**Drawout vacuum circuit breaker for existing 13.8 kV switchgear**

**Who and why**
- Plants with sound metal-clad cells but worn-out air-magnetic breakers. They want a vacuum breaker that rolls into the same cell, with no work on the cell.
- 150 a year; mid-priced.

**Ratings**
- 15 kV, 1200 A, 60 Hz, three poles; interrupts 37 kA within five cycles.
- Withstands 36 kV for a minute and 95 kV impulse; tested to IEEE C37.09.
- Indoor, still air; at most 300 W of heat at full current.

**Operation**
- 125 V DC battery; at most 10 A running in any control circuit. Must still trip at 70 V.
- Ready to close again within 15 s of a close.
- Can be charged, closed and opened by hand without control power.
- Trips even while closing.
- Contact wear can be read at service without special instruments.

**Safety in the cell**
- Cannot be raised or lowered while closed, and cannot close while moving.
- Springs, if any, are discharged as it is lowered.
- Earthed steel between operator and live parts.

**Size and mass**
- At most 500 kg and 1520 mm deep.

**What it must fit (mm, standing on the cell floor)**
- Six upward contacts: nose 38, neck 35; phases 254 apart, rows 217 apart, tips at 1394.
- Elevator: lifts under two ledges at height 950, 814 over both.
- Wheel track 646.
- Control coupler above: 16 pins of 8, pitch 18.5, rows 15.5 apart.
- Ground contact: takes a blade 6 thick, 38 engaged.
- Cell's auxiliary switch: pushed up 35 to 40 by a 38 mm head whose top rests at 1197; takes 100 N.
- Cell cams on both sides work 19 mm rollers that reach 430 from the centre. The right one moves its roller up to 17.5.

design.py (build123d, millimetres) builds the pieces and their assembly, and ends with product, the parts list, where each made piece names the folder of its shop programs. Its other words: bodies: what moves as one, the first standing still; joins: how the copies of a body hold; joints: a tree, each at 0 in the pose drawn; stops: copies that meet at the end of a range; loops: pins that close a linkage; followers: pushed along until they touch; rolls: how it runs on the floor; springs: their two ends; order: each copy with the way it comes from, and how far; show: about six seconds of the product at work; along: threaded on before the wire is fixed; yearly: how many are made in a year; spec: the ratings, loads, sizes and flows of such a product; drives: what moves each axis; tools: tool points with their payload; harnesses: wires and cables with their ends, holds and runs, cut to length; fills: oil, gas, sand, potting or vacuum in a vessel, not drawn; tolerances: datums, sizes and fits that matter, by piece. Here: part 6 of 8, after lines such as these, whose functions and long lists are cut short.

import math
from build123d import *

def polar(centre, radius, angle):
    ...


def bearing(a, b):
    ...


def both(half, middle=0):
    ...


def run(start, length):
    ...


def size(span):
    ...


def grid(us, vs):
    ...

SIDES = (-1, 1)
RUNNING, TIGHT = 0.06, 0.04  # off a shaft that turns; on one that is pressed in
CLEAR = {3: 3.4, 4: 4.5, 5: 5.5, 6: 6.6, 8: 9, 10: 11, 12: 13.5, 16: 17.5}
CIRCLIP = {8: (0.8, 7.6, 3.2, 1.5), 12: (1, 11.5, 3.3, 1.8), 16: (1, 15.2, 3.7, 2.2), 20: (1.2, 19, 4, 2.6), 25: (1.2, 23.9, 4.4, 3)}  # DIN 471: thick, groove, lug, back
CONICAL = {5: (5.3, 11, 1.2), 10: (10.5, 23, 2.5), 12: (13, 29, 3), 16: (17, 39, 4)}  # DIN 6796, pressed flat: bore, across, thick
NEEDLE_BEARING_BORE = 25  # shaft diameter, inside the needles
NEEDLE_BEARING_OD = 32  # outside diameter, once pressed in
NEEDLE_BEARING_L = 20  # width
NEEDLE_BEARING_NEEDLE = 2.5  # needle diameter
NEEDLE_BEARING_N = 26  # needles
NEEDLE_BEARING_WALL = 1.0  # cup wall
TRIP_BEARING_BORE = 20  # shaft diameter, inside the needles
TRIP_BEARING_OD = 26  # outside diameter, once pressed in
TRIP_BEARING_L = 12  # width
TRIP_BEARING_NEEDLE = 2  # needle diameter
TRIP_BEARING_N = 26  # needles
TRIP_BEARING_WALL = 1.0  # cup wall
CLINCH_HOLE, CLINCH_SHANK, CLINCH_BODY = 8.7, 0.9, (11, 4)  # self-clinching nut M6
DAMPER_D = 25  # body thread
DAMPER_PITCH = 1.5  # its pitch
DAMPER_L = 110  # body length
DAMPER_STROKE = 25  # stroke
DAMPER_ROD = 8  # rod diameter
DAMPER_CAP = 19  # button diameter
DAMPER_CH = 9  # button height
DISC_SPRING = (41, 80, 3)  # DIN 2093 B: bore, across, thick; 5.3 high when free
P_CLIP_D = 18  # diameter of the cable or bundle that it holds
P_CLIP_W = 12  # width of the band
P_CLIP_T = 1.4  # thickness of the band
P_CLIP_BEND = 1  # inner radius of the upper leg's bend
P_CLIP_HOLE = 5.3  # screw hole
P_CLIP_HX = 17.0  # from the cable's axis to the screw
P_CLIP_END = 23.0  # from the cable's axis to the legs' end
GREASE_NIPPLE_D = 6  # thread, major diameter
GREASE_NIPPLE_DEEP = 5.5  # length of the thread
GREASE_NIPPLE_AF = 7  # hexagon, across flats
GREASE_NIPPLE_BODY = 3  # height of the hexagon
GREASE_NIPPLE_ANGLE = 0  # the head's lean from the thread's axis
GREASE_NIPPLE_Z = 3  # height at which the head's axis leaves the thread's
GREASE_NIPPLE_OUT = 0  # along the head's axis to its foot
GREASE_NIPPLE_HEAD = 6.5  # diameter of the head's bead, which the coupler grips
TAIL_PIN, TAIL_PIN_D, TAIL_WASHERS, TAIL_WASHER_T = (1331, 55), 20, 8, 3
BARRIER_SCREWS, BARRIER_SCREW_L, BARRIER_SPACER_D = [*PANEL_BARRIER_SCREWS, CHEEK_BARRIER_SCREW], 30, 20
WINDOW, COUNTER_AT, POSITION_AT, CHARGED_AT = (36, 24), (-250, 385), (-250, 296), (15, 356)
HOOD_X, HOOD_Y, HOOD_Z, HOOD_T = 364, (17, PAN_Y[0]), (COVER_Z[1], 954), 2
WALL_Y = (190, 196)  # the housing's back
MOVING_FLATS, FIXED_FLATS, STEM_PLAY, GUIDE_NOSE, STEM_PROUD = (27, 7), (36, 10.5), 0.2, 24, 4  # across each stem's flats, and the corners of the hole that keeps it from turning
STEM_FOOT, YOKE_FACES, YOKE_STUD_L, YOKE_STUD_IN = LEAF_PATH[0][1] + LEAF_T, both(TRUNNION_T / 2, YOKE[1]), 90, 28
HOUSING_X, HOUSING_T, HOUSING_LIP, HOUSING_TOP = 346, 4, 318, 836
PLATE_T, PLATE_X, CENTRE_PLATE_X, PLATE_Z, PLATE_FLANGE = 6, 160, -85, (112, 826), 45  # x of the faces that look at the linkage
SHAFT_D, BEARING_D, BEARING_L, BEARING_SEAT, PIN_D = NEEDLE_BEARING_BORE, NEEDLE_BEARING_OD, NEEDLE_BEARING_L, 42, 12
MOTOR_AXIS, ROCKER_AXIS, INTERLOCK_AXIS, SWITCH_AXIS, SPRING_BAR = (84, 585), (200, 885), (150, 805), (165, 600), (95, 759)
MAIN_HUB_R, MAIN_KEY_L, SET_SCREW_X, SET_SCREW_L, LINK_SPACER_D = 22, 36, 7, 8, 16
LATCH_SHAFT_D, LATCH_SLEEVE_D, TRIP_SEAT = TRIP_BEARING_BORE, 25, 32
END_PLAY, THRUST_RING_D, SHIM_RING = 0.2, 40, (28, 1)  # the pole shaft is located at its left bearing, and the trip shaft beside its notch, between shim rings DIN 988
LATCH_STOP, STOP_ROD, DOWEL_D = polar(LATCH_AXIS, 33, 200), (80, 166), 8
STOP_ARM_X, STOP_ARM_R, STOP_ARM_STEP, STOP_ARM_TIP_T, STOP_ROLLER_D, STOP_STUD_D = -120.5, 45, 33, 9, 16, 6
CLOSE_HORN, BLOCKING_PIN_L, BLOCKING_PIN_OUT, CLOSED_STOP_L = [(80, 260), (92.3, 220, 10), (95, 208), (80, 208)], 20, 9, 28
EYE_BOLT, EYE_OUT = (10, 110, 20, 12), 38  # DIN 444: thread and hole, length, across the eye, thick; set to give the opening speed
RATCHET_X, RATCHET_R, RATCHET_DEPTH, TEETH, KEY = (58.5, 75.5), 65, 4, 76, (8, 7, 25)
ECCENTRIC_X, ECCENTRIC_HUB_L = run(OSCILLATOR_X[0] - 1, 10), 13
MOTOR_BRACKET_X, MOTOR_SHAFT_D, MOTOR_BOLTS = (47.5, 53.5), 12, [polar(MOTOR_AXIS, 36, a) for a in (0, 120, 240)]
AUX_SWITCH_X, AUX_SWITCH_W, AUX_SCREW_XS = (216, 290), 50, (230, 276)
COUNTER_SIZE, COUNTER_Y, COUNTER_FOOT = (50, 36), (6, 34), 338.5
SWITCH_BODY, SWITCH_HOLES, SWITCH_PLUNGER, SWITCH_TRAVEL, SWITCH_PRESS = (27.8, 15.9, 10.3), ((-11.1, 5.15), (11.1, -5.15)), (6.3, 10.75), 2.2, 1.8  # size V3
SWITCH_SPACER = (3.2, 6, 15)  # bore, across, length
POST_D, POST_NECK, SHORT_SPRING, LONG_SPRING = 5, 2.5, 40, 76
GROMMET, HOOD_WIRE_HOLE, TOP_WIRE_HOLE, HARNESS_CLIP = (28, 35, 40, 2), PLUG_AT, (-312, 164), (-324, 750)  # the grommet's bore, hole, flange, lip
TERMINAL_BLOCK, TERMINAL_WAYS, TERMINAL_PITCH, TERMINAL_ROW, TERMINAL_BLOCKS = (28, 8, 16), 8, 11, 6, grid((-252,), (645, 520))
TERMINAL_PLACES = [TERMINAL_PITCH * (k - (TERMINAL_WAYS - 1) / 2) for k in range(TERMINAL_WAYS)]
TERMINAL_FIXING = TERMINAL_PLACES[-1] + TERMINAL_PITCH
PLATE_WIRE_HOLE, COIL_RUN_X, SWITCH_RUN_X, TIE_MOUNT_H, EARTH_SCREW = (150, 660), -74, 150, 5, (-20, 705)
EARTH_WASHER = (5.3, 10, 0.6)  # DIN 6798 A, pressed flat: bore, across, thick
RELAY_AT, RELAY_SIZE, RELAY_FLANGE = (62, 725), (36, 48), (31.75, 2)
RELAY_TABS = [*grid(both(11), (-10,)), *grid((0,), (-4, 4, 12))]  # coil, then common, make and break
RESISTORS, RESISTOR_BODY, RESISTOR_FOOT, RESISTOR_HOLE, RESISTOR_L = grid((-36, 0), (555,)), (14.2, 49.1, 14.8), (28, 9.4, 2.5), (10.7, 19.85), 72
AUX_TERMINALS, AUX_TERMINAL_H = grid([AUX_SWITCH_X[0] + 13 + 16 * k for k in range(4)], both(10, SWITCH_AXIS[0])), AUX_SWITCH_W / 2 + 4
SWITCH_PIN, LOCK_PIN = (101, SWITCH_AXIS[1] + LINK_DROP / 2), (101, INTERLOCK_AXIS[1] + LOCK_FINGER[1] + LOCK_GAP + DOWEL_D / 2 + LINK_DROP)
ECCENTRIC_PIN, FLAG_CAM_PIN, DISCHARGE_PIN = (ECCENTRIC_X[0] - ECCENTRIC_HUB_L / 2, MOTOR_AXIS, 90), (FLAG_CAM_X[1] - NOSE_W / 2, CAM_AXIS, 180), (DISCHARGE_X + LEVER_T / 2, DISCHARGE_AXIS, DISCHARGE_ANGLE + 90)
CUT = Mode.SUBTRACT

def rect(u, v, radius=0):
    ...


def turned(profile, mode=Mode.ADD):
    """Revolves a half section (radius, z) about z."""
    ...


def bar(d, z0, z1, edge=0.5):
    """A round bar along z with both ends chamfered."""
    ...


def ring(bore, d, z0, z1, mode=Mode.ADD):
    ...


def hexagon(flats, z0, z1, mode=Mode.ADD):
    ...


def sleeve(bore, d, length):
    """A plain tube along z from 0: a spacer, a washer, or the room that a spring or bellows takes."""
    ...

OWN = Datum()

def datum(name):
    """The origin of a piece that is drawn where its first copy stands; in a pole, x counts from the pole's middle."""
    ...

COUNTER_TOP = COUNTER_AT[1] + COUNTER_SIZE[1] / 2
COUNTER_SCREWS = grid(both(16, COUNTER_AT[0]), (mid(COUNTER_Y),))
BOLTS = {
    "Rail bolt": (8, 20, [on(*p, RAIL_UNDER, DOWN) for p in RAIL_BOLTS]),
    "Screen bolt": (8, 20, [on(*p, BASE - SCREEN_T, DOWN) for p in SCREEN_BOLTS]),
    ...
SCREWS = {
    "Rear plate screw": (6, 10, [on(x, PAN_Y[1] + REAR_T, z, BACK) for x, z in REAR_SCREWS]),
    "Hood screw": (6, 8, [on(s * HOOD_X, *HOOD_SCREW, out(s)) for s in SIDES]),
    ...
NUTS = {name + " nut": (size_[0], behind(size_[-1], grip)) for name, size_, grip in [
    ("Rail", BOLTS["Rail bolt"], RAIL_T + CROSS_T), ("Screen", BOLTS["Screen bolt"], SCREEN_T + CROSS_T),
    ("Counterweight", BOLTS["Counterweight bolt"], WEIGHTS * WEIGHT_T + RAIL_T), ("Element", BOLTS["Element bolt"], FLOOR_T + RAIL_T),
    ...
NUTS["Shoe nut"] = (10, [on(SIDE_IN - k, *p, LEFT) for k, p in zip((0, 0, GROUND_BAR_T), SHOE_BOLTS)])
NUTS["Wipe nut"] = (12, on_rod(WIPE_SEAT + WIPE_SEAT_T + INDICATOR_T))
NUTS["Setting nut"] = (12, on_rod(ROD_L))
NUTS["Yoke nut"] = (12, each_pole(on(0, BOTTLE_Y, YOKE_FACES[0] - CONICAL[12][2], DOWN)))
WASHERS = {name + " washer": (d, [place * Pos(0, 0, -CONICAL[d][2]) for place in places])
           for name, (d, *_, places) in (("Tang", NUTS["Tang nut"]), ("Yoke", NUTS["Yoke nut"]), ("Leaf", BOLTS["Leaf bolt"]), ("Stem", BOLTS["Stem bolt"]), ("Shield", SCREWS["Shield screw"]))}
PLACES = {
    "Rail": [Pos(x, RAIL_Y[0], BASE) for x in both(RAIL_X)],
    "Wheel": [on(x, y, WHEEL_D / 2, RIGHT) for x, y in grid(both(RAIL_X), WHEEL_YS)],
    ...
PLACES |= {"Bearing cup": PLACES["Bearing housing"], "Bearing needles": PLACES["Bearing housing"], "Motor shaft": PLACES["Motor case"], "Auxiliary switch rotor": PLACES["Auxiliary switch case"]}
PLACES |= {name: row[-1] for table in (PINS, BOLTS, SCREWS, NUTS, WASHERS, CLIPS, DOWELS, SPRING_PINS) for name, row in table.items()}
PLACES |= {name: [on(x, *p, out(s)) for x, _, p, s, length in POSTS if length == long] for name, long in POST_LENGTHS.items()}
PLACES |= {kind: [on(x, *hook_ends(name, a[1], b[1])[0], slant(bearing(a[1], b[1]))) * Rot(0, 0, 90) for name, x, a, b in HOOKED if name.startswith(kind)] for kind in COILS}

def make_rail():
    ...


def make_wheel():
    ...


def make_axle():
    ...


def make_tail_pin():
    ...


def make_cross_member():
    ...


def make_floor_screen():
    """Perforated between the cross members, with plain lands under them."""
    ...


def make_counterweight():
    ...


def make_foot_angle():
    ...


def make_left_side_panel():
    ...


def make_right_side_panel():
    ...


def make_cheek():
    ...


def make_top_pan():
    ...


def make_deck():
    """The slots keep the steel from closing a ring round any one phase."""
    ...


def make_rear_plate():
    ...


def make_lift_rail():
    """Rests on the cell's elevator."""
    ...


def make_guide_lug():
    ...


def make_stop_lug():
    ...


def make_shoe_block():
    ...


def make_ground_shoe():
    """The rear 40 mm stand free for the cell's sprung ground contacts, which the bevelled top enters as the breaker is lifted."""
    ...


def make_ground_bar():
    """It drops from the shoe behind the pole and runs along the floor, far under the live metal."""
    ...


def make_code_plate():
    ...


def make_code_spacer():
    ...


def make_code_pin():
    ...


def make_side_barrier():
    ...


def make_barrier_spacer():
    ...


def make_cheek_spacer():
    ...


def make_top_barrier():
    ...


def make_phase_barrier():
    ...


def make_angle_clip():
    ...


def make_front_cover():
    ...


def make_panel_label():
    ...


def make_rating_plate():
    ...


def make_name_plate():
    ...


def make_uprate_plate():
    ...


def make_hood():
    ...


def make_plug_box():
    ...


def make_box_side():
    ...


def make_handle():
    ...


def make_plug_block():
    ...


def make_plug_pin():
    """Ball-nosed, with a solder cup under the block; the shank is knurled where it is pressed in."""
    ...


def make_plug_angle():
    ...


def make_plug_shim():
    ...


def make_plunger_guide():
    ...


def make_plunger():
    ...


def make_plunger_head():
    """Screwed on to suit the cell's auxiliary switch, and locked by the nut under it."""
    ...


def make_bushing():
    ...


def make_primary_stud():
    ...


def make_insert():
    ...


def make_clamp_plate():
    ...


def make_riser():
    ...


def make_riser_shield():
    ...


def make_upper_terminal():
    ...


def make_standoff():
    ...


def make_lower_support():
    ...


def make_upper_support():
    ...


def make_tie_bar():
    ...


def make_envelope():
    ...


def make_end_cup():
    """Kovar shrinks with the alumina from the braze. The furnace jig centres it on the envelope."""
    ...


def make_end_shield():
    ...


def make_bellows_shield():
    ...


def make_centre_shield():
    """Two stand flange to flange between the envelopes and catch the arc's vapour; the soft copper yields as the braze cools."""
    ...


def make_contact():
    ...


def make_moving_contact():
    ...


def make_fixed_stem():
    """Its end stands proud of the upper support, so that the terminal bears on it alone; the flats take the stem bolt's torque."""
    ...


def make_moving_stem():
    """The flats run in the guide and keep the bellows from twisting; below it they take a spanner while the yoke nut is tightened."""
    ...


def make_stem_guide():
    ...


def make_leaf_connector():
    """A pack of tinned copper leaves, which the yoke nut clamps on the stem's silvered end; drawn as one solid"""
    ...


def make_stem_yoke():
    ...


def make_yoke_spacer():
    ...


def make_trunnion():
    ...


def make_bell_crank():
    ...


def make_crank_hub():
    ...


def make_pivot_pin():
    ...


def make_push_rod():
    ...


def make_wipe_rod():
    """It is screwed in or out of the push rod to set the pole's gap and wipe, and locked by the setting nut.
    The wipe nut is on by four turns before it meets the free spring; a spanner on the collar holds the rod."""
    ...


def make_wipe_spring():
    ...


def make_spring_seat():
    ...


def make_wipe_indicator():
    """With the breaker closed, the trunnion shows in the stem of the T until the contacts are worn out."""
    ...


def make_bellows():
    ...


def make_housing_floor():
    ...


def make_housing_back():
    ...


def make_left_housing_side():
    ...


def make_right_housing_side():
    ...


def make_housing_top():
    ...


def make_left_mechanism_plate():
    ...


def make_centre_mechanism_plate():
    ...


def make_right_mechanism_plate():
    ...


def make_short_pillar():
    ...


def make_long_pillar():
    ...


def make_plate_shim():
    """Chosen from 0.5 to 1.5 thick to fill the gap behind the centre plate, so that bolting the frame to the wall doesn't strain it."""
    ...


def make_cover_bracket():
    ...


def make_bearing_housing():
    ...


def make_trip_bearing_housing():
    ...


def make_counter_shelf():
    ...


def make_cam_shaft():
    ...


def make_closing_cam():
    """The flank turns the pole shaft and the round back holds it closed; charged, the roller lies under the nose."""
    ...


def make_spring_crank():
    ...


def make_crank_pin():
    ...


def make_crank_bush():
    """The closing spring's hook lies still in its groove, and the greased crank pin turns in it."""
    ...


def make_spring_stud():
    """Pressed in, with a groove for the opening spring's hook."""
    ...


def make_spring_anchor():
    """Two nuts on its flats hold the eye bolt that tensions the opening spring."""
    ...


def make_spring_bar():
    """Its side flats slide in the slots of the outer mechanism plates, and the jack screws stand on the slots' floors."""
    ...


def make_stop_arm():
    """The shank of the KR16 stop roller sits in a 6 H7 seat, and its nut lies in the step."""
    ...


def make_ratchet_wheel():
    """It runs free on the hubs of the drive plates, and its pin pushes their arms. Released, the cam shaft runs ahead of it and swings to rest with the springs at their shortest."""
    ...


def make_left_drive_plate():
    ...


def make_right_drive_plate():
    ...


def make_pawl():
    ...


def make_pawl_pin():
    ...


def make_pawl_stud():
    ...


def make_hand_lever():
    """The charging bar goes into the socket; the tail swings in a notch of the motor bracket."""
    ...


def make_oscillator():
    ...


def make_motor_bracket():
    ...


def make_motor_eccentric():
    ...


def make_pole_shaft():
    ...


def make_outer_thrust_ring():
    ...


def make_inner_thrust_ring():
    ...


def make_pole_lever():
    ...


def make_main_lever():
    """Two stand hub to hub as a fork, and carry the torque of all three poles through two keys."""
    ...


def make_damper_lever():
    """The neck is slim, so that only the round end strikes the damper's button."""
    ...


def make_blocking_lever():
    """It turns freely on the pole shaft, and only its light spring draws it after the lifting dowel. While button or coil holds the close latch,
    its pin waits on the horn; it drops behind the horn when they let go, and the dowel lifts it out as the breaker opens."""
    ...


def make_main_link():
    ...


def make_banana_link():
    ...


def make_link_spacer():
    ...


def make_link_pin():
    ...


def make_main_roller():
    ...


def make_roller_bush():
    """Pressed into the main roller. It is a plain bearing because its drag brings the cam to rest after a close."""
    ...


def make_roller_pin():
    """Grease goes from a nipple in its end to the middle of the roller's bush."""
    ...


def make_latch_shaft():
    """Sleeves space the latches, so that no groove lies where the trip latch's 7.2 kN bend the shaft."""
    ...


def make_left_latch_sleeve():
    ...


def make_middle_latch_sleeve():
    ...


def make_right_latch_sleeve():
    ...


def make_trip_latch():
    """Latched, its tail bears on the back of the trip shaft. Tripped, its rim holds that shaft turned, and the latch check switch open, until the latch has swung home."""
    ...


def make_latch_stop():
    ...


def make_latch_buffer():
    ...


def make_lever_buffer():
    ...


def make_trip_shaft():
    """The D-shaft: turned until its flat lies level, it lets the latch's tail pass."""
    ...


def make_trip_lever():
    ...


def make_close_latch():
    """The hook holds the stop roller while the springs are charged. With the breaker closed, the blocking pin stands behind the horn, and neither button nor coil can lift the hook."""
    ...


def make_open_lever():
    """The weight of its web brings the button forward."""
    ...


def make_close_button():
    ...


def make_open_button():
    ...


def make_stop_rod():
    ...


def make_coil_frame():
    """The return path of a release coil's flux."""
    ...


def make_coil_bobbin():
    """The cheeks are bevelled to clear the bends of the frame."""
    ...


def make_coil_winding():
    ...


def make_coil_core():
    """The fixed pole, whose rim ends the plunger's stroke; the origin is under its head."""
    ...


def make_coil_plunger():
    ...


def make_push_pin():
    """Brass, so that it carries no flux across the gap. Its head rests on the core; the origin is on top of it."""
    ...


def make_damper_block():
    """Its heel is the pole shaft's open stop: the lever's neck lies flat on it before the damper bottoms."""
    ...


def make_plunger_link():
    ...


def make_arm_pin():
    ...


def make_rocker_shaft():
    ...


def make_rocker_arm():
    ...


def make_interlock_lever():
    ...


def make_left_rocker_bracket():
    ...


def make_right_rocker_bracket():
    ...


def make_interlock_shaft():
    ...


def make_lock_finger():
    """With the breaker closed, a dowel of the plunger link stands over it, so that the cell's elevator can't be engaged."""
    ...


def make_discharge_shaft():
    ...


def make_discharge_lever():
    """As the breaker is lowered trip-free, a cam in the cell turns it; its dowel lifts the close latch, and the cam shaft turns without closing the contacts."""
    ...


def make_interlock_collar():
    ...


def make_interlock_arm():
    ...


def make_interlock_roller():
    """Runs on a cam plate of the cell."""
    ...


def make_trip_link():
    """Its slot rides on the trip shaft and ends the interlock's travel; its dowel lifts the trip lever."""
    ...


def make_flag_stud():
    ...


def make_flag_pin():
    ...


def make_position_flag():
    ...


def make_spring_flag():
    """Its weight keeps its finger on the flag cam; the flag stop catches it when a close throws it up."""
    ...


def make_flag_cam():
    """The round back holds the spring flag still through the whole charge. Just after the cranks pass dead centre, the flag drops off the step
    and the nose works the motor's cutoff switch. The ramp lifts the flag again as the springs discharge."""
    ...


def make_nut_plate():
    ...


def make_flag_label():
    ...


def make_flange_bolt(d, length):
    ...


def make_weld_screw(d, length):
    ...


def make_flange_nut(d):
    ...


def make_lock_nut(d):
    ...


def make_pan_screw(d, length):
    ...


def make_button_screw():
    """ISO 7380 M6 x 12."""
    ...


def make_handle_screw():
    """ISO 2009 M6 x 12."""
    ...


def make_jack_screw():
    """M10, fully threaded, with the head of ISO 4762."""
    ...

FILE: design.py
def make_grease_nipple_nipple():
    lean = math.radians(GREASE_NIPPLE_ANGLE)
    along = (math.sin(lean), 0, math.cos(lean))
    with BuildPart() as nipple:
        Cylinder(GREASE_NIPPLE_D / 2, GREASE_NIPPLE_DEEP, align=(Align.CENTER, Align.CENTER, Align.MAX))
        chamfer(nipple.edges().group_by(Axis.Z)[0], 0.6)
        with BuildSketch():
            RegularPolygon(GREASE_NIPPLE_AF / 2, 6, major_radius=False, rotation=30)  # a flat faces +x
        extrude(amount=GREASE_NIPPLE_BODY)
        with BuildSketch(Plane(origin=(0, 0, GREASE_NIPPLE_Z), x_dir=(along[2], 0, -along[0]), z_dir=(0, -1, 0))):  # half the head
            f = GREASE_NIPPLE_OUT
            Polygon((0, 0), (3, 0), (3, f), (2.45, f + 1.4), (2.45, f + 2.8), (GREASE_NIPPLE_HEAD / 2, f + 3.8), (GREASE_NIPPLE_HEAD / 2, f + 4.9), (1.6, f + 7.5), (0, f + 7.5), align=None)
        revolve(axis=Axis((0, 0, GREASE_NIPPLE_Z), along))
        with Locations(Plane(origin=(0, 0, GREASE_NIPPLE_Z), x_dir=(along[2], 0, -along[0]), z_dir=along).offset(GREASE_NIPPLE_OUT + 7.5)):
            Cylinder(1, 1, mode=Mode.SUBTRACT)
            with Locations((0, 0, -0.9)):
                Sphere(0.9)  # the ball that closes it
        with Locations((0, 0, -GREASE_NIPPLE_DEEP)):
            Cylinder(1.25, GREASE_NIPPLE_DEEP + GREASE_NIPPLE_Z, align=(Align.CENTER, Align.CENTER, Align.MIN), mode=Mode.SUBTRACT)
    return nipple.part


def make_set_screw():
    """ISO 4026 M6."""
    with BuildPart() as piece:
        bar(6, -SET_SCREW_L, 0, 0.6)
        hexagon(3, -3, 0, CUT)
    return piece.part


def make_yoke_stud():
    with BuildPart() as piece:
        bar(12, -YOKE_STUD_L, 0, 0.6)
    return piece.part


def make_eye_bolt():
    """The origin is the middle of the eye."""
    d, length, across, thick = EYE_BOLT
    with BuildPart() as piece:
        OWN.rounds("y", both(thick / 2), [(0, 0)], across)
        bar(d, -length, 0, 0.6)
        OWN.holes("y", both(thick), [(0, 0)], d)
        chamfer([edge for edge in piece.edges().filter_by(GeomType.CIRCLE).filter_by(Plane.XZ) if math.isclose(edge.radius, d / 2)], 1)
    return piece.part


def make_support_spring():
    """As fitted: it holds the upper support on the fixed stem's collar with 7.8 kN. It rings the pole's whole current, so it is non-magnetic."""
    bore, across, thick = DISC_SPRING
    with BuildPart() as piece:
        turned([(across / 2, 0), (across / 2, thick), (bore / 2, STEM_PROUD), (bore / 2, STEM_PROUD - thick)])
    return piece.part


def make_circlip(d):
    thick, groove, lug, back = CIRCLIP[d]
    r = groove / 2
    with BuildPart() as piece:
        OWN.rounds("z", (0, thick), [(0, 0.2 * back)], groove + 1.6 * back)
        OWN.pad("z", (0, thick), rect(both(lug + 1), (-r - lug + 0.7, 0), 1))
        OWN.holes("z", (0, thick), [(0, 0)], groove)
        OWN.block(both(1), (-r - lug, 0), (0, thick), CUT)
        OWN.holes("z", (0, thick), grid(both(1 + lug / 2), [-r - lug / 2 + 0.7]), lug / 2.5)
    return piece.part


def make_dowel(length, d=DOWEL_D):
    with BuildPart() as piece:
        bar(d, 0, length)
    return piece.part


def make_spring_pin(d, length):
    with BuildPart() as piece:
        ring(0.6 * d, d, *both(length / 2))
        OWN.block((0, d), both(0.06 * d), both(length), CUT)
    return piece.part


def make_spring_post(length):
    """The origin is the middle of the neck."""
    with BuildPart() as piece:
        bar(POST_D, POST_NECK - length, POST_NECK, 0.4)
        ring(3, POST_D + 1, -1, 1, CUT)
    return piece.part


def make_plate_rivet():
    with BuildPart() as piece:
        turned([(0, -6), (1.2, -6), (1.5, -5.1), (1.5, 0), (2.6, 0), (2.6, 1.8, 1.6), (0, 1.8)])
    return piece.part


def make_conical_washer(d):
    return sleeve(*CONICAL[d])


def make_earth_lock_washer():
    return sleeve(*EARTH_WASHER)


def make_shim_ring():
    return sleeve(LATCH_SHAFT_D + RUNNING, *SHIM_RING)


def make_tail_washer():
    return sleeve(21, 37, TAIL_WASHER_T)


def make_key(length):
    with BuildPart() as piece:
        OWN.block(both(length / 2), both(KEY[0] / 2), (0, KEY[1]))
        chamfer(piece.edges().group_by(Axis.Z)[-1], 0.4)
    return piece.part


def make_needle_bearing_cup():
    with BuildPart() as cup:
        Cylinder(NEEDLE_BEARING_OD / 2, NEEDLE_BEARING_L)
        fillet(cup.edges().filter_by(GeomType.CIRCLE), 0.8 * NEEDLE_BEARING_WALL)  # drawn and rolled over
        Cylinder(NEEDLE_BEARING_OD / 2 - NEEDLE_BEARING_WALL, NEEDLE_BEARING_L - 2 * NEEDLE_BEARING_WALL, mode=Mode.SUBTRACT)
        Cylinder(NEEDLE_BEARING_BORE / 2 + 0.2 * NEEDLE_BEARING_NEEDLE, NEEDLE_BEARING_L, mode=Mode.SUBTRACT)  # the lips keep the cage in
    return Pos(0, 0, NEEDLE_BEARING_L / 2) * cup.part


def make_needle_bearing_needles():
    middle, room = (NEEDLE_BEARING_BORE + NEEDLE_BEARING_NEEDLE) / 2, NEEDLE_BEARING_L - 2 * NEEDLE_BEARING_WALL
    with BuildPart() as needles:
        Cylinder(middle + 0.25 * NEEDLE_BEARING_NEEDLE, room - 0.2)  # the cage
        Cylinder(middle - 0.2 * NEEDLE_BEARING_NEEDLE, room, mode=Mode.SUBTRACT)
        with PolarLocations(middle, NEEDLE_BEARING_N):
            Cylinder(NEEDLE_BEARING_NEEDLE / 2 - 0.01, room - 0.4 * NEEDLE_BEARING_NEEDLE - 0.6)
    return Pos(0, 0, NEEDLE_BEARING_L / 2) * needles.part


def make_trip_bearing_cup():
    with BuildPart() as cup:
        Cylinder(TRIP_BEARING_OD / 2, TRIP_BEARING_L)
        fillet(cup.edges().filter_by(GeomType.CIRCLE), 0.8 * TRIP_BEARING_WALL)  # drawn and rolled over
        Cylinder(TRIP_BEARING_OD / 2 - TRIP_BEARING_WALL, TRIP_BEARING_L - 2 * TRIP_BEARING_WALL, mode=Mode.SUBTRACT)
        Cylinder(TRIP_BEARING_BORE / 2 + 0.2 * TRIP_BEARING_NEEDLE, TRIP_BEARING_L, mode=Mode.SUBTRACT)  # the lips keep the cage in
    return Pos(0, 0, TRIP_BEARING_L / 2) * cup.part


def make_trip_bearing_needles():
    middle, room = (TRIP_BEARING_BORE + TRIP_BEARING_NEEDLE) / 2, TRIP_BEARING_L - 2 * TRIP_BEARING_WALL
    with BuildPart() as needles:
        Cylinder(middle + 0.25 * TRIP_BEARING_NEEDLE, room - 0.2)  # the cage
        Cylinder(middle - 0.2 * TRIP_BEARING_NEEDLE, room, mode=Mode.SUBTRACT)
        with PolarLocations(middle, TRIP_BEARING_N):
            Cylinder(TRIP_BEARING_NEEDLE / 2 - 0.01, room - 0.4 * TRIP_BEARING_NEEDLE - 0.6)
    return Pos(0, 0, TRIP_BEARING_L / 2) * needles.part


def make_clinch_nut():
    with BuildPart() as piece:
        ring(6, CLINCH_HOLE, -CLINCH_SHANK, 0)
        ring(6, CLINCH_BODY[0], 0, CLINCH_BODY[1])
    return piece.part


def make_stop_roller():
    with BuildPart() as piece:
        bar(STOP_STUD_D, -16, 1)
        bar(12, 0, 2, 0.2)
        bar(STOP_ROLLER_D, 0.6, 11.6)
    return piece.part


def make_motor_case():
    """The gearbox's face is at z = 0."""
    with BuildPart() as piece:
        turned([(0, 5), (12, 5), (12, 0), (44, 0, 2), (44, -48, 4), (38, -48), (38, -150, 8), (16, -150), (16, -160, 3), (0, -160)])
        OWN.rounds("y", both(45), [(0, -132)], 16)  # brush caps
        OWN.holes("z", (-20, 5), [(0, 0)], MOTOR_SHAFT_D + 0.1)
        OWN.holes("z", (-14, 0), [(y - MOTOR_AXIS[0], z - MOTOR_AXIS[1]) for y, z in MOTOR_BOLTS], 6)
    return piece.part


def make_motor_shaft():
    with BuildPart() as piece:
        bar(MOTOR_SHAFT_D, -19.8, ECCENTRIC_X[1] - MOTOR_BRACKET_X[0])
        OWN.holes("y", both(MOTOR_SHAFT_D), [(0, ECCENTRIC_PIN[0] - MOTOR_BRACKET_X[0])], 5)
    return piece.part


def make_damper_body():
    high = (Align.CENTER, Align.CENTER, Align.MAX)
    with BuildPart() as body:
        Cylinder(DAMPER_D / 2 - DAMPER_PITCH, DAMPER_L, align=high)
        with Locations((0, 0, -3)):
            Cylinder(DAMPER_D / 2, DAMPER_L - 3 - 0.4 * DAMPER_D, align=high)
        with Locations((0, 0.37 * DAMPER_D + 5, 0.3 * DAMPER_D - DAMPER_L), (0, -0.37 * DAMPER_D - 5, 0.3 * DAMPER_D - DAMPER_L)):
            Box(DAMPER_D, 10, DAMPER_D, align=high, mode=Mode.SUBTRACT)  # spanner flats
        Cylinder(DAMPER_ROD / 2 + 0.1, DAMPER_STROKE + 2 * DAMPER_ROD + 2, align=high, mode=Mode.SUBTRACT)
    return body.part


def make_damper_rod():
    with BuildPart() as rod:
        with Locations((0, 0, -2 * DAMPER_ROD)):
            Cylinder(DAMPER_ROD / 2, DAMPER_STROKE + 3 + 2 * DAMPER_ROD, align=(Align.CENTER, Align.CENTER, Align.MIN))
        with Locations((0, 0, DAMPER_STROKE + 3)):
            Cylinder(DAMPER_CAP / 2, DAMPER_CH, align=(Align.CENTER, Align.CENTER, Align.MIN))
        chamfer(rod.edges().group_by(Axis.Z)[-1], 0.3 * DAMPER_CH)
    return rod.part


def make_counter_case():
    (wide, high), half = COUNTER_SIZE, size(COUNTER_Y) / 2
    with BuildPart() as piece:
        OWN.pad("y", both(half), rect(both(wide / 2), (-high, 0), 2))
        OWN.block(both(15), run(-half, 1), both(5, -high / 2), CUT)
        OWN.holes("z", (-7, 0), [(x - COUNTER_AT[0], 0) for x, _ in COUNTER_SCREWS], 4)
        OWN.holes("z", (-high, -10), [(0, 0)], 5.2)
    return piece.part


def make_counter_stem():
    with BuildPart() as piece:
        bar(22, 0, 3)
        bar(5, 2, COUNTER_TOP - COUNTER_FOOT - 20)
    return piece.part


def make_auxiliary_switch_case():
    o, (y, z), half = datum("Auxiliary switch case"), SWITCH_AXIS, AUX_SWITCH_W / 2
    with BuildPart() as piece:
        o.pad("x", AUX_SWITCH_X, rect(both(half, y), both(half, z), 6))
        o.rounds("z", both(AUX_TERMINAL_H, z), AUX_TERMINALS, 8)
        o.holes("x", (AUX_SWITCH_X[1] - 20, AUX_SWITCH_X[1]), [SWITCH_AXIS], 10.1)
        o.holes("y", (WALL_Y[0] - 12, WALL_Y[0]), grid(AUX_SCREW_XS, [z]), 6)
    return piece.part


def make_auxiliary_switch_rotor():
    o, way, plate = datum("Auxiliary switch rotor"), bearing(SWITCH_AXIS, SWITCH_PIN), run(AUX_SWITCH_X[1] + 2, 3)
    with BuildPart() as piece:
        o.rounds("x", (AUX_SWITCH_X[1] - 19.8, plate[1]), [SWITCH_AXIS], 10)
        o.arms("x", plate, [(*SWITCH_AXIS, 10), (*SWITCH_PIN, 9)])
        o.arms("x", plate, [(*polar(SWITCH_PIN, k, way), DOWEL_D / 2 + 0.1) for k in (-4, 1.5)], mode=CUT)
    return piece.part


def make_limit_switch_body():
    long, high, thick = SWITCH_BODY
    with BuildPart() as piece:
        OWN.pad("z", (0, thick), rect(both(long / 2), both(high / 2), 1))
        OWN.holes("z", (0, thick), SWITCH_HOLES, 3.1)
        OWN.holes("y", (2, high), [(SWITCH_PLUNGER[0], thick / 2)], 3.4)
        OWN.block(both(0.25, -9), (-high / 2 - 8, 0), both(2.4, thick / 2))
        for y in (4.5, -1.5):
            OWN.block(run(long / 2, 8), both(0.25, y), both(2.4, thick / 2))
    return piece.part


def make_limit_switch_plunger():
    with BuildPart() as piece:
        OWN.rounds("y", run(SWITCH_PLUNGER[1] - 6, 6), [(SWITCH_PLUNGER[0], SWITCH_BODY[2] / 2)], 3.2)
        fillet(piece.edges().group_by(Axis.Y)[-1], 1)
    return piece.part


def make_switch_spacer():
    return sleeve(*SWITCH_SPACER)


def make_p_clip_band():
    r, b = P_CLIP_D / 2 + P_CLIP_T / 2, P_CLIP_BEND + P_CLIP_T / 2  # to the middle of the band: the loop, the upper leg's bend
    zl, zu = r + P_CLIP_T / 2, 1.5 * P_CLIP_T + 0.2
    fall = math.asin((zl - zu - b) / (r + b))
    xb = (r + b) * math.cos(fall)
    deg = math.degrees(fall)
    with BuildPart() as band:
        with BuildLine(Plane.XZ) as path:
            Line((P_CLIP_END, P_CLIP_T / 2), (0, P_CLIP_T / 2))
            CenterArc((0, zl), r, -90, -270 - deg)
            CenterArc((xb, zu + b), b, 180 - deg, 90 + deg)
            Line((xb, zu), (P_CLIP_END, zu))
        with BuildSketch(Plane(origin=(P_CLIP_END, 0, P_CLIP_T / 2), x_dir=(0, 1, 0), z_dir=(-1, 0, 0))):
            Rectangle(P_CLIP_W, P_CLIP_T)
        sweep(path=path.line)
        with Locations((P_CLIP_HX, 0)):
            Cylinder(P_CLIP_HOLE / 2, 10, mode=Mode.SUBTRACT)
        fillet(band.edges().filter_by(Axis.Z).group_by(Axis.X)[-1], 0.4 * P_CLIP_W)  # the legs' rounded ends
    return band.part


def grommet(sheet):
    """Stands on the sheet's upper face; the tapered bead is pushed through."""
    bore, hole, flange, lip = GROMMET
    with BuildPart() as piece:
        turned([(bore / 2, lip, 1), (flange / 2, lip, 1), (flange / 2, 0), (hole / 2, 0), (hole / 2, -sheet), (hole / 2 + 1.2, -sheet),
                (hole / 2 - 1, -sheet - 2 * lip), (bore / 2, -sheet - 2 * lip, 1)])
    return piece.part


def make_hood_grommet():
    return grommet(HOOD_T)


def make_housing_grommet():
    return grommet(HOUSING_T)


def make_plate_grommet():
    return grommet(PLATE_T)


def make_tie_mount():
    """The bundle runs along y and the tie under the bridge; the split arrowhead snaps behind the wall."""
    wall = size(WALL_Y)
    with BuildPart() as piece:
        OWN.pad("z", (0, TIE_MOUNT_H), rect(both(4.5), both(7), 2))
        OWN.block(both(5), both(2.6), (1.5, TIE_MOUNT_H - 1.5), CUT)
        turned([(0, 1), (2.4, 1), (2.4, -wall), (2.9, -wall), (1.8, -wall - 3), (0, -wall - 3)])
        OWN.block(both(0.8), both(3), (-wall - 3, -0.5), CUT)
    return piece.part


def make_anti_pump_relay():
    (wide, high), (fixing, flange) = RELAY_SIZE, RELAY_FLANGE
    with BuildPart() as piece:
        OWN.pad("z", (0, high), rect(both(wide / 2), both(wide / 2), 2))
        OWN.pad("z", (0, flange), rect(both(8), both(fixing + 5), 4))
        OWN.holes("z", (0, flange), grid([0], both(fixing)), CLEAR[4])
        for x, y in RELAY_TABS:
            OWN.block(both(2.4, x), both(0.25, y), run(high, 8))
    return piece.part


def make_coil_resistor():
    """A ribbed aluminium case with two feet; the solder lugs point along y."""
    (wide, long, high), (over, foot, thick) = RESISTOR_BODY, RESISTOR_FOOT
    with BuildPart() as piece:
        OWN.pad("y", both(long / 2), [(-wide / 2, 0), (wide / 2, 0), (wide / 2, high, 2), (-wide / 2, high, 2)])
        for s in SIDES:
            OWN.block((0, s * over / 2), run(s * long / 2, -s * foot), (0, thick))
            OWN.holes("z", (0, thick), [(s * RESISTOR_HOLE[0], s * RESISTOR_HOLE[1])], 3.2)
            for z in (4, 7, 10):
                OWN.block(run(s * wide / 2, -s), both(long / 2), run(z, 1.5), CUT)
        OWN.rounds("y", both(RESISTOR_L / 2 - 5), [(0, high / 2)], 2.5)
        OWN.block(both(2), both(RESISTOR_L / 2), both(0.5, high / 2))
    return piece.part


def make_terminal_block():
    """Barrier type; the row of ways runs along y."""
    wide, seat, high = TERMINAL_BLOCK
    with BuildPart() as piece:
        OWN.pad("z", (0, seat), rect(both(wide / 2), both(TERMINAL_FIXING + 6), 2))
        for k in range(TERMINAL_WAYS + 1):
            OWN.block(both(wide / 2), both(0.75, TERMINAL_PITCH * (k - TERMINAL_WAYS / 2)), (seat, high))
        OWN.rounds("z", run(seat, 2.5), grid(both(TERMINAL_ROW), TERMINAL_PLACES), 7)
        OWN.holes("z", (0, seat), grid([0], both(TERMINAL_FIXING)), CLEAR[4])
    return piece.part


def copies(name, piece):
    return [place * piece for place in PLACES[name]]


if __name__ == "__main__":
    assembly = Compound(children=[
        *copies("Rail", make_rail()),  # Rail
        *copies("Wheel", make_wheel()),  # Wheel
        *copies("Tail washer", make_tail_washer()),  # Tail washer
        *copies("Cross member", make_cross_member()),  # Cross member
        *copies("Floor screen", make_floor_screen()),  # Floor screen
        *copies("Counterweight", make_counterweight()),  # Counterweight
        *copies("Foot angle", make_foot_angle()),  # Foot angle
        *copies("Left side panel", make_left_side_panel()),  # Left side panel
        *copies("Right side panel", make_right_side_panel()),  # Right side panel
        *copies("Cheek", make_cheek()),  # Cheek
        *copies("Top pan", make_top_pan()),  # Top pan
        *copies("Button screw", make_button_screw()),  # Button screw
        *copies("Deck", make_deck()),  # Deck
        *copies("Rear plate", make_rear_plate()),  # Rear plate
        *copies("Lift rail", make_lift_rail()),  # Lift rail
        *copies("Guide lug", make_guide_lug()),  # Guide lug
        *copies("Stop lug", make_stop_lug()),  # Stop lug
        *copies("Shoe block", make_shoe_block()),  # Shoe block
        *copies("Ground shoe", make_ground_shoe()),  # Ground shoe
        *copies("Ground bar", make_ground_bar()),  # Ground bar
        *copies("Code plate", make_code_plate()),  # Code plate
        *copies("Code spacer", make_code_spacer()),  # Code spacer
        *copies("Code pin", make_code_pin()),  # Code pin
        *copies("Side barrier", make_side_barrier()),  # Side barrier
        *copies("Barrier spacer", make_barrier_spacer()),  # Barrier spacer
        *copies("Cheek spacer", make_cheek_spacer()),  # Cheek spacer
        *copies("Barrier screw", make_pan_screw(6, BARRIER_SCREW_L)),  # Barrier screw
        *copies("Top barrier", make_top_barrier()),  # Top barrier
        *copies("Phase barrier", make_phase_barrier()),  # Phase barrier
        *copies("Angle clip", make_angle_clip()),  # Angle clip
        *copies("Front cover", make_front_cover()),  # Front cover
        *copies("Panel label", make_panel_label()),  # Panel label
        *copies("Rating plate", make_rating_plate()),  # Rating plate
        *copies("Hood", make_hood()),  # Hood
        *copies("Name plate", make_name_plate()),  # Name plate
        *copies("Uprate plate", make_uprate_plate()),  # Uprate plate
        *copies("Plate rivet", make_plate_rivet()),  # Plate rivet
        *copies("Plug box", make_plug_box()),  # Plug box
        *copies("Box side", make_box_side()),  # Box side
        *copies("Handle", make_handle()),  # Handle
        *copies("Handle screw", make_handle_screw()),  # Handle screw
        *copies("Plug block", make_plug_block()),  # Plug block
        *copies("Plug pin", make_plug_pin()),  # Plug pin
        *copies("Plug angle", make_plug_angle()),  # Plug angle
        *copies("Plug shim", make_plug_shim()),  # Plug shim
        *copies("Plunger guide", make_plunger_guide()),  # Plunger guide
        *copies("Plunger", make_plunger()),  # Plunger
        *copies("Plunger head", make_plunger_head()),  # Plunger head
        *copies("Plunger nut", make_lock_nut(12)),  # Plunger nut
        *copies("Bushing", make_bushing()),  # Bushing
        *copies("Primary stud", make_primary_stud()),  # Primary stud
        *copies("Bushing insert", make_insert()),  # Bushing insert
        *copies("Clamp plate", make_clamp_plate()),  # Clamp plate
        *copies("Riser", make_riser()),  # Riser
        *copies("Riser shield", make_riser_shield()),  # Riser shield
        *copies("Upper terminal", make_upper_terminal()),  # Upper terminal
        *copies("Support spring", make_support_spring()),  # Support spring
        *copies("Standoff", make_standoff()),  # Standoff
        *copies("Standoff insert", make_insert()),  # Standoff insert
        *copies("Lower support", make_lower_support()),  # Lower support
        *copies("Upper support", make_upper_support()),  # Upper support

        *copies("Tie bar", make_tie_bar()),  # Tie bar
        *copies("Envelope", make_envelope()),  # Envelope
        *copies("End cup", make_end_cup()),  # End cup
        *copies("End shield", make_end_shield()),  # End shield
        *copies("Centre shield", make_centre_shield()),  # Centre shield
        *copies("Contact", make_contact()),  # Contact
        *copies("Moving contact", make_moving_contact()),  # Moving contact
        *copies("Fixed stem", make_fixed_stem()),  # Fixed stem
        *copies("Moving stem", make_moving_stem()),  # Moving stem
        *copies("Bellows", make_bellows()),  # Bellows
        *copies("Bellows shield", make_bellows_shield()),  # Bellows shield
        *copies("Stem guide", make_stem_guide()),  # Stem guide
        *copies("Leaf connector", make_leaf_connector()),  # Leaf connector
        *copies("Stem yoke", make_stem_yoke()),  # Stem yoke
        *copies("Yoke spacer", make_yoke_spacer()),  # Yoke spacer
        *copies("Yoke stud", make_yoke_stud()),  # Yoke stud
        *copies("Bell crank", make_bell_crank()),  # Bell crank
        *copies("Crank hub", make_crank_hub()),  # Crank hub
        *copies("Trunnion", make_trunnion()),  # Trunnion
        *copies("Push rod", make_push_rod()),  # Push rod
        *copies("Wipe rod", make_wipe_rod()),  # Wipe rod
        *copies("Wipe spring", make_wipe_spring()),  # Wipe spring
        *copies("Spring seat", make_spring_seat()),  # Spring seat
        *copies("Wipe indicator", make_wipe_indicator()),  # Wipe indicator
        *copies("Housing floor", make_housing_floor()),  # Housing floor
        *copies("Housing back", make_housing_back()),  # Housing back
        *copies("Left housing side", make_left_housing_side()),  # Left housing side
        *copies("Right housing side", make_right_housing_side()),  # Right housing side
        *copies("Housing top", make_housing_top()),  # Housing top
        *copies("Left mechanism plate", make_left_mechanism_plate()),  # Left mechanism plate
        *copies("Centre mechanism plate", make_centre_mechanism_plate()),  # Centre mechanism plate
        *copies("Right mechanism plate", make_right_mechanism_plate()),  # Right mechanism plate
        *copies("Short pillar", make_short_pillar()),  # Short pillar
        *copies("Long pillar", make_long_pillar()),  # Long pillar
        *copies("Plate shim", make_plate_shim()),  # Plate shim
        *copies("Cover bracket", make_cover_bracket()),  # Cover bracket
        *copies("Bearing housing", make_bearing_housing()),  # Bearing housing
        *copies("Trip bearing housing", make_trip_bearing_housing()),  # Trip bearing housing
        *copies("Trip bearing cup", make_trip_bearing_cup()),  # Trip bearing cup
        *copies("Trip bearing needles", make_trip_bearing_needles()),  # Trip bearing needles
        *copies("Cam shaft", make_cam_shaft()),  # Cam shaft
        *copies("Closing cam", make_closing_cam()),  # Closing cam
        *copies("Spring crank", make_spring_crank()),  # Spring crank
        *copies("Crank pin", make_crank_pin()),  # Crank pin
        *copies("Crank bush", make_crank_bush()),  # Crank bush
        *copies("Spring bar", make_spring_bar()),  # Spring bar
        *copies("Jack screw", make_jack_screw()),  # Jack screw
        *copies("Jack nut", make_lock_nut(10)),  # Jack nut
        *copies("Stop arm", make_stop_arm()),  # Stop arm
        *copies("Stop roller", make_stop_roller()),  # Stop roller
        *copies("Stop roller nut", make_flange_nut(NUTS["Stop roller nut"][0])),  # Stop roller nut
        *copies("Ratchet wheel", make_ratchet_wheel()),  # Ratchet wheel
        *copies("Left drive plate", make_left_drive_plate()),  # Left drive plate
        *copies("Right drive plate", make_right_drive_plate()),  # Right drive plate
        *copies("Drive key", make_key(KEY[2])),  # Drive key
        *copies("Pawl stud", make_pawl_stud()),  # Pawl stud
        *copies("Pawl", make_pawl()),  # Pawl
        *copies("Hand lever", make_hand_lever()),  # Hand lever
        *copies("Oscillator", make_oscillator()),  # Oscillator
        *copies("Motor bracket", make_motor_bracket()),  # Motor bracket
        *copies("Motor case", make_motor_case()),  # Motor case
        *copies("Motor eccentric", make_motor_eccentric()),  # Motor eccentric
        *copies("Pole shaft", make_pole_shaft()),  # Pole shaft
        *copies("Outer thrust ring", make_outer_thrust_ring()),  # Outer thrust ring
        *copies("Inner thrust ring", make_inner_thrust_ring()),  # Inner thrust ring
        *copies("Pole lever", make_pole_lever()),  # Pole lever
        *copies("Damper lever", make_damper_lever()),  # Damper lever
        *copies("Blocking lever", make_blocking_lever()),  # Blocking lever
        *copies("Blocking pin", make_dowel(BLOCKING_PIN_L, PIN_D)),  # Blocking pin
        *copies("Main lever", make_main_lever()),  # Main lever
        *copies("Main key", make_key(MAIN_KEY_L)),  # Main key
        *copies("Main set screw", make_set_screw()),  # Main set screw
        *copies("Main link", make_main_link()),  # Main link
        *copies("Banana link", make_banana_link()),  # Banana link
        *copies("Link spacer", make_link_spacer()),  # Link spacer
        *copies("Main roller", make_main_roller()),  # Main roller
        *copies("Roller bush", make_roller_bush()),  # Roller bush
        *copies("Roller pin", make_roller_pin()),  # Roller pin
        *copies("Grease nipple", make_grease_nipple_nipple()),  # Grease nipple
        *copies("Latch shaft", make_latch_shaft()),  # Latch shaft
        *copies("Left latch sleeve", make_left_latch_sleeve()),  # Left latch sleeve
        *copies("Middle latch sleeve", make_middle_latch_sleeve()),  # Middle latch sleeve
        *copies("Right latch sleeve", make_right_latch_sleeve()),  # Right latch sleeve
        *copies("Trip latch", make_trip_latch()),  # Trip latch
        *copies("Trip shaft", make_trip_shaft()),  # Trip shaft
        *copies("Trip shim ring", make_shim_ring()),  # Trip shim ring
        *copies("Trip lever", make_trip_lever()),  # Trip lever
        *copies("Close latch", make_close_latch()),  # Close latch
        *copies("Open lever", make_open_lever()),  # Open lever
        *copies("Close button", make_close_button()),  # Close button
        *copies("Open button", make_open_button()),  # Open button
        *copies("Stop rod", make_stop_rod()),  # Stop rod
        *copies("Coil frame", make_coil_frame()),  # Coil frame
        *copies("Coil bobbin", make_coil_bobbin()),  # Coil bobbin
        *copies("Coil winding", make_coil_winding()),  # Coil winding
        *copies("Coil core", make_coil_core()),  # Coil core
        *copies("Push pin", make_push_pin()),  # Push pin
        *copies("Coil plunger", make_coil_plunger()),  # Coil plunger
        *copies("Spring stud", make_spring_stud()),  # Spring stud
        *copies("Spring anchor", make_spring_anchor()),  # Spring anchor
        *copies("Eye bolt", make_eye_bolt()),  # Eye bolt
        *copies("Eye bolt nut", make_lock_nut(10)),  # Eye bolt nut
        *copies("Latch stop", make_latch_stop()),  # Latch stop
        *copies("Latch buffer", make_latch_buffer()),  # Latch buffer
        *copies("Stop buffer", make_latch_buffer()),  # Stop buffer
        *copies("Lever buffer", make_lever_buffer()),  # Lever buffer
        *copies("Lock finger", make_lock_finger()),  # Lock finger
        *copies("Damper block", make_damper_block()),  # Damper block
        *copies("Damper body", make_damper_body()),  # Damper body
        *copies("Damper rod", make_damper_rod()),  # Damper rod
        *copies("Damper nut", make_lock_nut(DAMPER_D)),  # Damper nut
        *copies("Plunger link", make_plunger_link()),  # Plunger link
        *copies("Rocker shaft", make_rocker_shaft()),  # Rocker shaft
        *copies("Rocker arm", make_rocker_arm()),  # Rocker arm
        *copies("Interlock lever", make_interlock_lever()),  # Interlock lever
        *copies("Left rocker bracket", make_left_rocker_bracket()),  # Left rocker bracket
        *copies("Right rocker bracket", make_right_rocker_bracket()),  # Right rocker bracket
        *copies("Interlock shaft", make_interlock_shaft()),  # Interlock shaft
        *copies("Discharge shaft", make_discharge_shaft()),  # Discharge shaft
        *copies("Discharge lever", make_discharge_lever()),  # Discharge lever
        *copies("Interlock collar", make_interlock_collar()),  # Interlock collar
        *copies("Interlock arm", make_interlock_arm()),  # Interlock arm
        *copies("Interlock roller", make_interlock_roller()),  # Interlock roller
        *copies("Trip link", make_trip_link()),  # Trip link
        *copies("Flag stud", make_flag_stud()),  # Flag stud
        *copies("Position flag", make_position_flag()),  # Position flag
        *copies("Spring flag", make_spring_flag()),  # Spring flag
        *copies("Flag cam", make_flag_cam()),  # Flag cam
        *copies("Open label", make_flag_label()),  # Open label
        *copies("Closed label", make_flag_label()),  # Closed label
        *copies("Discharged label", make_flag_label()),  # Discharged label
        *copies("Charged label", make_flag_label()),  # Charged label
        *copies("Counter shelf", make_counter_shelf()),  # Counter shelf
        *copies("Counter case", make_counter_case()),  # Counter case
        *copies("Counter stem", make_counter_stem()),  # Counter stem
        *copies("Auxiliary switch case", make_auxiliary_switch_case()),  # Auxiliary switch case
        *copies("Limit switch body", make_limit_switch_body()),  # Limit switch body
        *copies("Limit switch plunger", make_limit_switch_plunger()),  # Limit switch plunger
        *copies("Switch spacer", make_switch_spacer()),  # Switch spacer
        *copies("Nut plate", make_nut_plate()),  # Nut plate
        *copies("Hood grommet", make_hood_grommet()),  # Hood grommet
        *copies("Housing grommet", make_housing_grommet()),  # Housing grommet
        *copies("Plate grommet", make_plate_grommet()),  # Plate grommet
        *copies("Tie mount", make_tie_mount()),  # Tie mount
        *copies("Anti pump relay", make_anti_pump_relay()),  # Anti pump relay
        *copies("Coil resistor", make_coil_resistor()),  # Coil resistor
        *copies("Harness clip", make_p_clip_band()),  # Harness clip
        *copies("Terminal block", make_terminal_block()),  # Terminal block
        *copies("Bearing cup", make_needle_bearing_cup()),  # Bearing cup
        *copies("Bearing needles", make_needle_bearing_needles()),  # Bearing needles
        *copies("Motor shaft", make_motor_shaft()),  # Motor shaft
        *copies("Auxiliary switch rotor", make_auxiliary_switch_rotor()),  # Auxiliary switch rotor
        *copies("Axle", make_axle()),  # Axle
        *copies("Tail pin", make_tail_pin()),  # Tail pin
        *copies("Link pin", make_link_pin()),  # Link pin
        *copies("Pivot pin", make_pivot_pin()),  # Pivot pin
        *copies("Arm pin", make_arm_pin()),  # Arm pin
        *copies("Flag pin", make_flag_pin()),  # Flag pin
        *copies("Pawl pin", make_pawl_pin()),  # Pawl pin
        *copies("Rail bolt", make_flange_bolt(*BOLTS["Rail bolt"][:2])),  # Rail bolt
        *copies("Screen bolt", make_flange_bolt(*BOLTS["Screen bolt"][:2])),  # Screen bolt
        *copies("Counterweight bolt", make_flange_bolt(*BOLTS["Counterweight bolt"][:2])),  # Counterweight bolt
        *copies("Element bolt", make_flange_bolt(*BOLTS["Element bolt"][:2])),  # Element bolt
        *copies("Foot bolt", make_flange_bolt(*BOLTS["Foot bolt"][:2])),  # Foot bolt
        *copies("Side bolt", make_flange_bolt(*BOLTS["Side bolt"][:2])),  # Side bolt
        *copies("Deck bolt", make_flange_bolt(*BOLTS["Deck bolt"][:2])),  # Deck bolt
        *copies("Shoe bolt", make_flange_bolt(*BOLTS["Shoe bolt"][:2])),  # Shoe bolt
        *copies("Shoe block bolt", make_flange_bolt(*BOLTS["Shoe block bolt"][:2])),  # Shoe block bolt
        *copies("Ground bolt", make_flange_bolt(*BOLTS["Ground bolt"][:2])),  # Ground bolt
        *copies("Code bolt", make_flange_bolt(*BOLTS["Code bolt"][:2])),  # Code bolt
        *copies("Top barrier bolt", make_flange_bolt(*BOLTS["Top barrier bolt"][:2])),  # Top barrier bolt
        *copies("Clip bolt", make_flange_bolt(*BOLTS["Clip bolt"][:2])),  # Clip bolt
        *copies("Phase barrier bolt", make_flange_bolt(*BOLTS["Phase barrier bolt"][:2])),  # Phase barrier bolt
        *copies("Cover bolt", make_flange_bolt(*BOLTS["Cover bolt"][:2])),  # Cover bolt
        *copies("Plug foot bolt", make_weld_screw(*BOLTS["Plug foot bolt"][:2])),  # Plug foot bolt
        *copies("Plug bolt", make_flange_bolt(*BOLTS["Plug bolt"][:2])),  # Plug bolt
        *copies("Bushing bolt", make_flange_bolt(*BOLTS["Bushing bolt"][:2])),  # Bushing bolt
        *copies("Tang bolt", make_flange_bolt(*BOLTS["Tang bolt"][:2])),  # Tang bolt
        *copies("Support bolt", make_flange_bolt(*BOLTS["Support bolt"][:2])),  # Support bolt
        *copies("Standoff bolt", make_flange_bolt(*BOLTS["Standoff bolt"][:2])),  # Standoff bolt
        *copies("Tie bolt", make_flange_bolt(*BOLTS["Tie bolt"][:2])),  # Tie bolt
        *copies("Stem bolt", make_flange_bolt(*BOLTS["Stem bolt"][:2])),  # Stem bolt
        *copies("Riser bolt", make_flange_bolt(*BOLTS["Riser bolt"][:2])),  # Riser bolt
        *copies("Leaf bolt", make_flange_bolt(*BOLTS["Leaf bolt"][:2])),  # Leaf bolt
        *copies("Plate bolt", make_flange_bolt(*BOLTS["Plate bolt"][:2])),  # Plate bolt
        *copies("Frame bolt", make_flange_bolt(*BOLTS["Frame bolt"][:2])),  # Frame bolt
        *copies("Motor bolt", make_flange_bolt(*BOLTS["Motor bolt"][:2])),  # Motor bolt
        *copies("Damper bolt", make_flange_bolt(*BOLTS["Damper bolt"][:2])),  # Damper bolt
        *copies("Cover bracket bolt", make_flange_bolt(*BOLTS["Cover bracket bolt"][:2])),  # Cover bracket bolt
        *copies("Rocker bolt", make_flange_bolt(*BOLTS["Rocker bolt"][:2])),  # Rocker bolt
        *copies("Auxiliary switch bolt", make_flange_bolt(*BOLTS["Auxiliary switch bolt"][:2])),  # Auxiliary switch bolt
        *copies("Rear plate screw", make_pan_screw(*SCREWS["Rear plate screw"][:2])),  # Rear plate screw
        *copies("Hood screw", make_pan_screw(*SCREWS["Hood screw"][:2])),  # Hood screw
        *copies("Cheek screw", make_pan_screw(*SCREWS["Cheek screw"][:2])),  # Cheek screw
        *copies("Box screw", make_pan_screw(*SCREWS["Box screw"][:2])),  # Box screw
        *copies("Shield screw", make_pan_screw(*SCREWS["Shield screw"][:2])),  # Shield screw
        *copies("Coil screw", make_pan_screw(*SCREWS["Coil screw"][:2])),  # Coil screw
        *copies("Counter screw", make_pan_screw(*SCREWS["Counter screw"][:2])),  # Counter screw
        *copies("Switch screw", make_pan_screw(*SCREWS["Switch screw"][:2])),  # Switch screw
        *copies("Charged switch screw", make_pan_screw(*SCREWS["Charged switch screw"][:2])),  # Charged switch screw
        *copies("Terminal block screw", make_pan_screw(*SCREWS["Terminal block screw"][:2])),  # Terminal block screw
        *copies("Relay screw", make_pan_screw(*SCREWS["Relay screw"][:2])),  # Relay screw
        *copies("Resistor screw", make_pan_screw(*SCREWS["Resistor screw"][:2])),  # Resistor screw
        *copies("Earth screw", make_pan_screw(*SCREWS["Earth screw"][:2])),  # Earth screw
        *copies("Earth lock washer", make_earth_lock_washer()),  # Earth lock washer
        *copies("Harness clip screw", make_pan_screw(*SCREWS["Harness clip screw"][:2])),  # Harness clip screw
        *copies("Rail nut", make_flange_nut(NUTS["Rail nut"][0])),  # Rail nut
        *copies("Screen nut", make_flange_nut(NUTS["Screen nut"][0])),  # Screen nut
        *copies("Counterweight nut", make_flange_nut(NUTS["Counterweight nut"][0])),  # Counterweight nut
        *copies("Element nut", make_flange_nut(NUTS["Element nut"][0])),  # Element nut
        *copies("Side nut", make_flange_nut(NUTS["Side nut"][0])),  # Side nut
        *copies("Phase barrier nut", make_flange_nut(NUTS["Phase barrier nut"][0])),  # Phase barrier nut
        *copies("Plug nut", make_flange_nut(NUTS["Plug nut"][0])),  # Plug nut
        *copies("Tang nut", make_flange_nut(NUTS["Tang nut"][0])),  # Tang nut
        *copies("Cheek nut", make_flange_nut(NUTS["Cheek nut"][0])),  # Cheek nut
        *copies("Shoe nut", make_flange_nut(NUTS["Shoe nut"][0])),  # Shoe nut
        *copies("Wipe nut", make_flange_nut(NUTS["Wipe nut"][0])),  # Wipe nut
        *copies("Setting nut", make_flange_nut(NUTS["Setting nut"][0])),  # Setting nut
        *copies("Pillar nut", make_flange_nut(NUTS["Pillar nut"][0])),  # Pillar nut
        *copies("Yoke nut", make_flange_nut(NUTS["Yoke nut"][0])),  # Yoke nut
        *copies("Rocker nut", make_flange_nut(NUTS["Rocker nut"][0])),  # Rocker nut
        *copies("Skirt nut", make_clinch_nut()),  # Skirt nut
        *copies("Tang washer", make_conical_washer(WASHERS["Tang washer"][0])),  # Tang washer
        *copies("Yoke washer", make_conical_washer(WASHERS["Yoke washer"][0])),  # Yoke washer
        *copies("Leaf washer", make_conical_washer(WASHERS["Leaf washer"][0])),  # Leaf washer
        *copies("Stem washer", make_conical_washer(WASHERS["Stem washer"][0])),  # Stem washer
        *copies("Shield washer", make_conical_washer(WASHERS["Shield washer"][0])),  # Shield washer
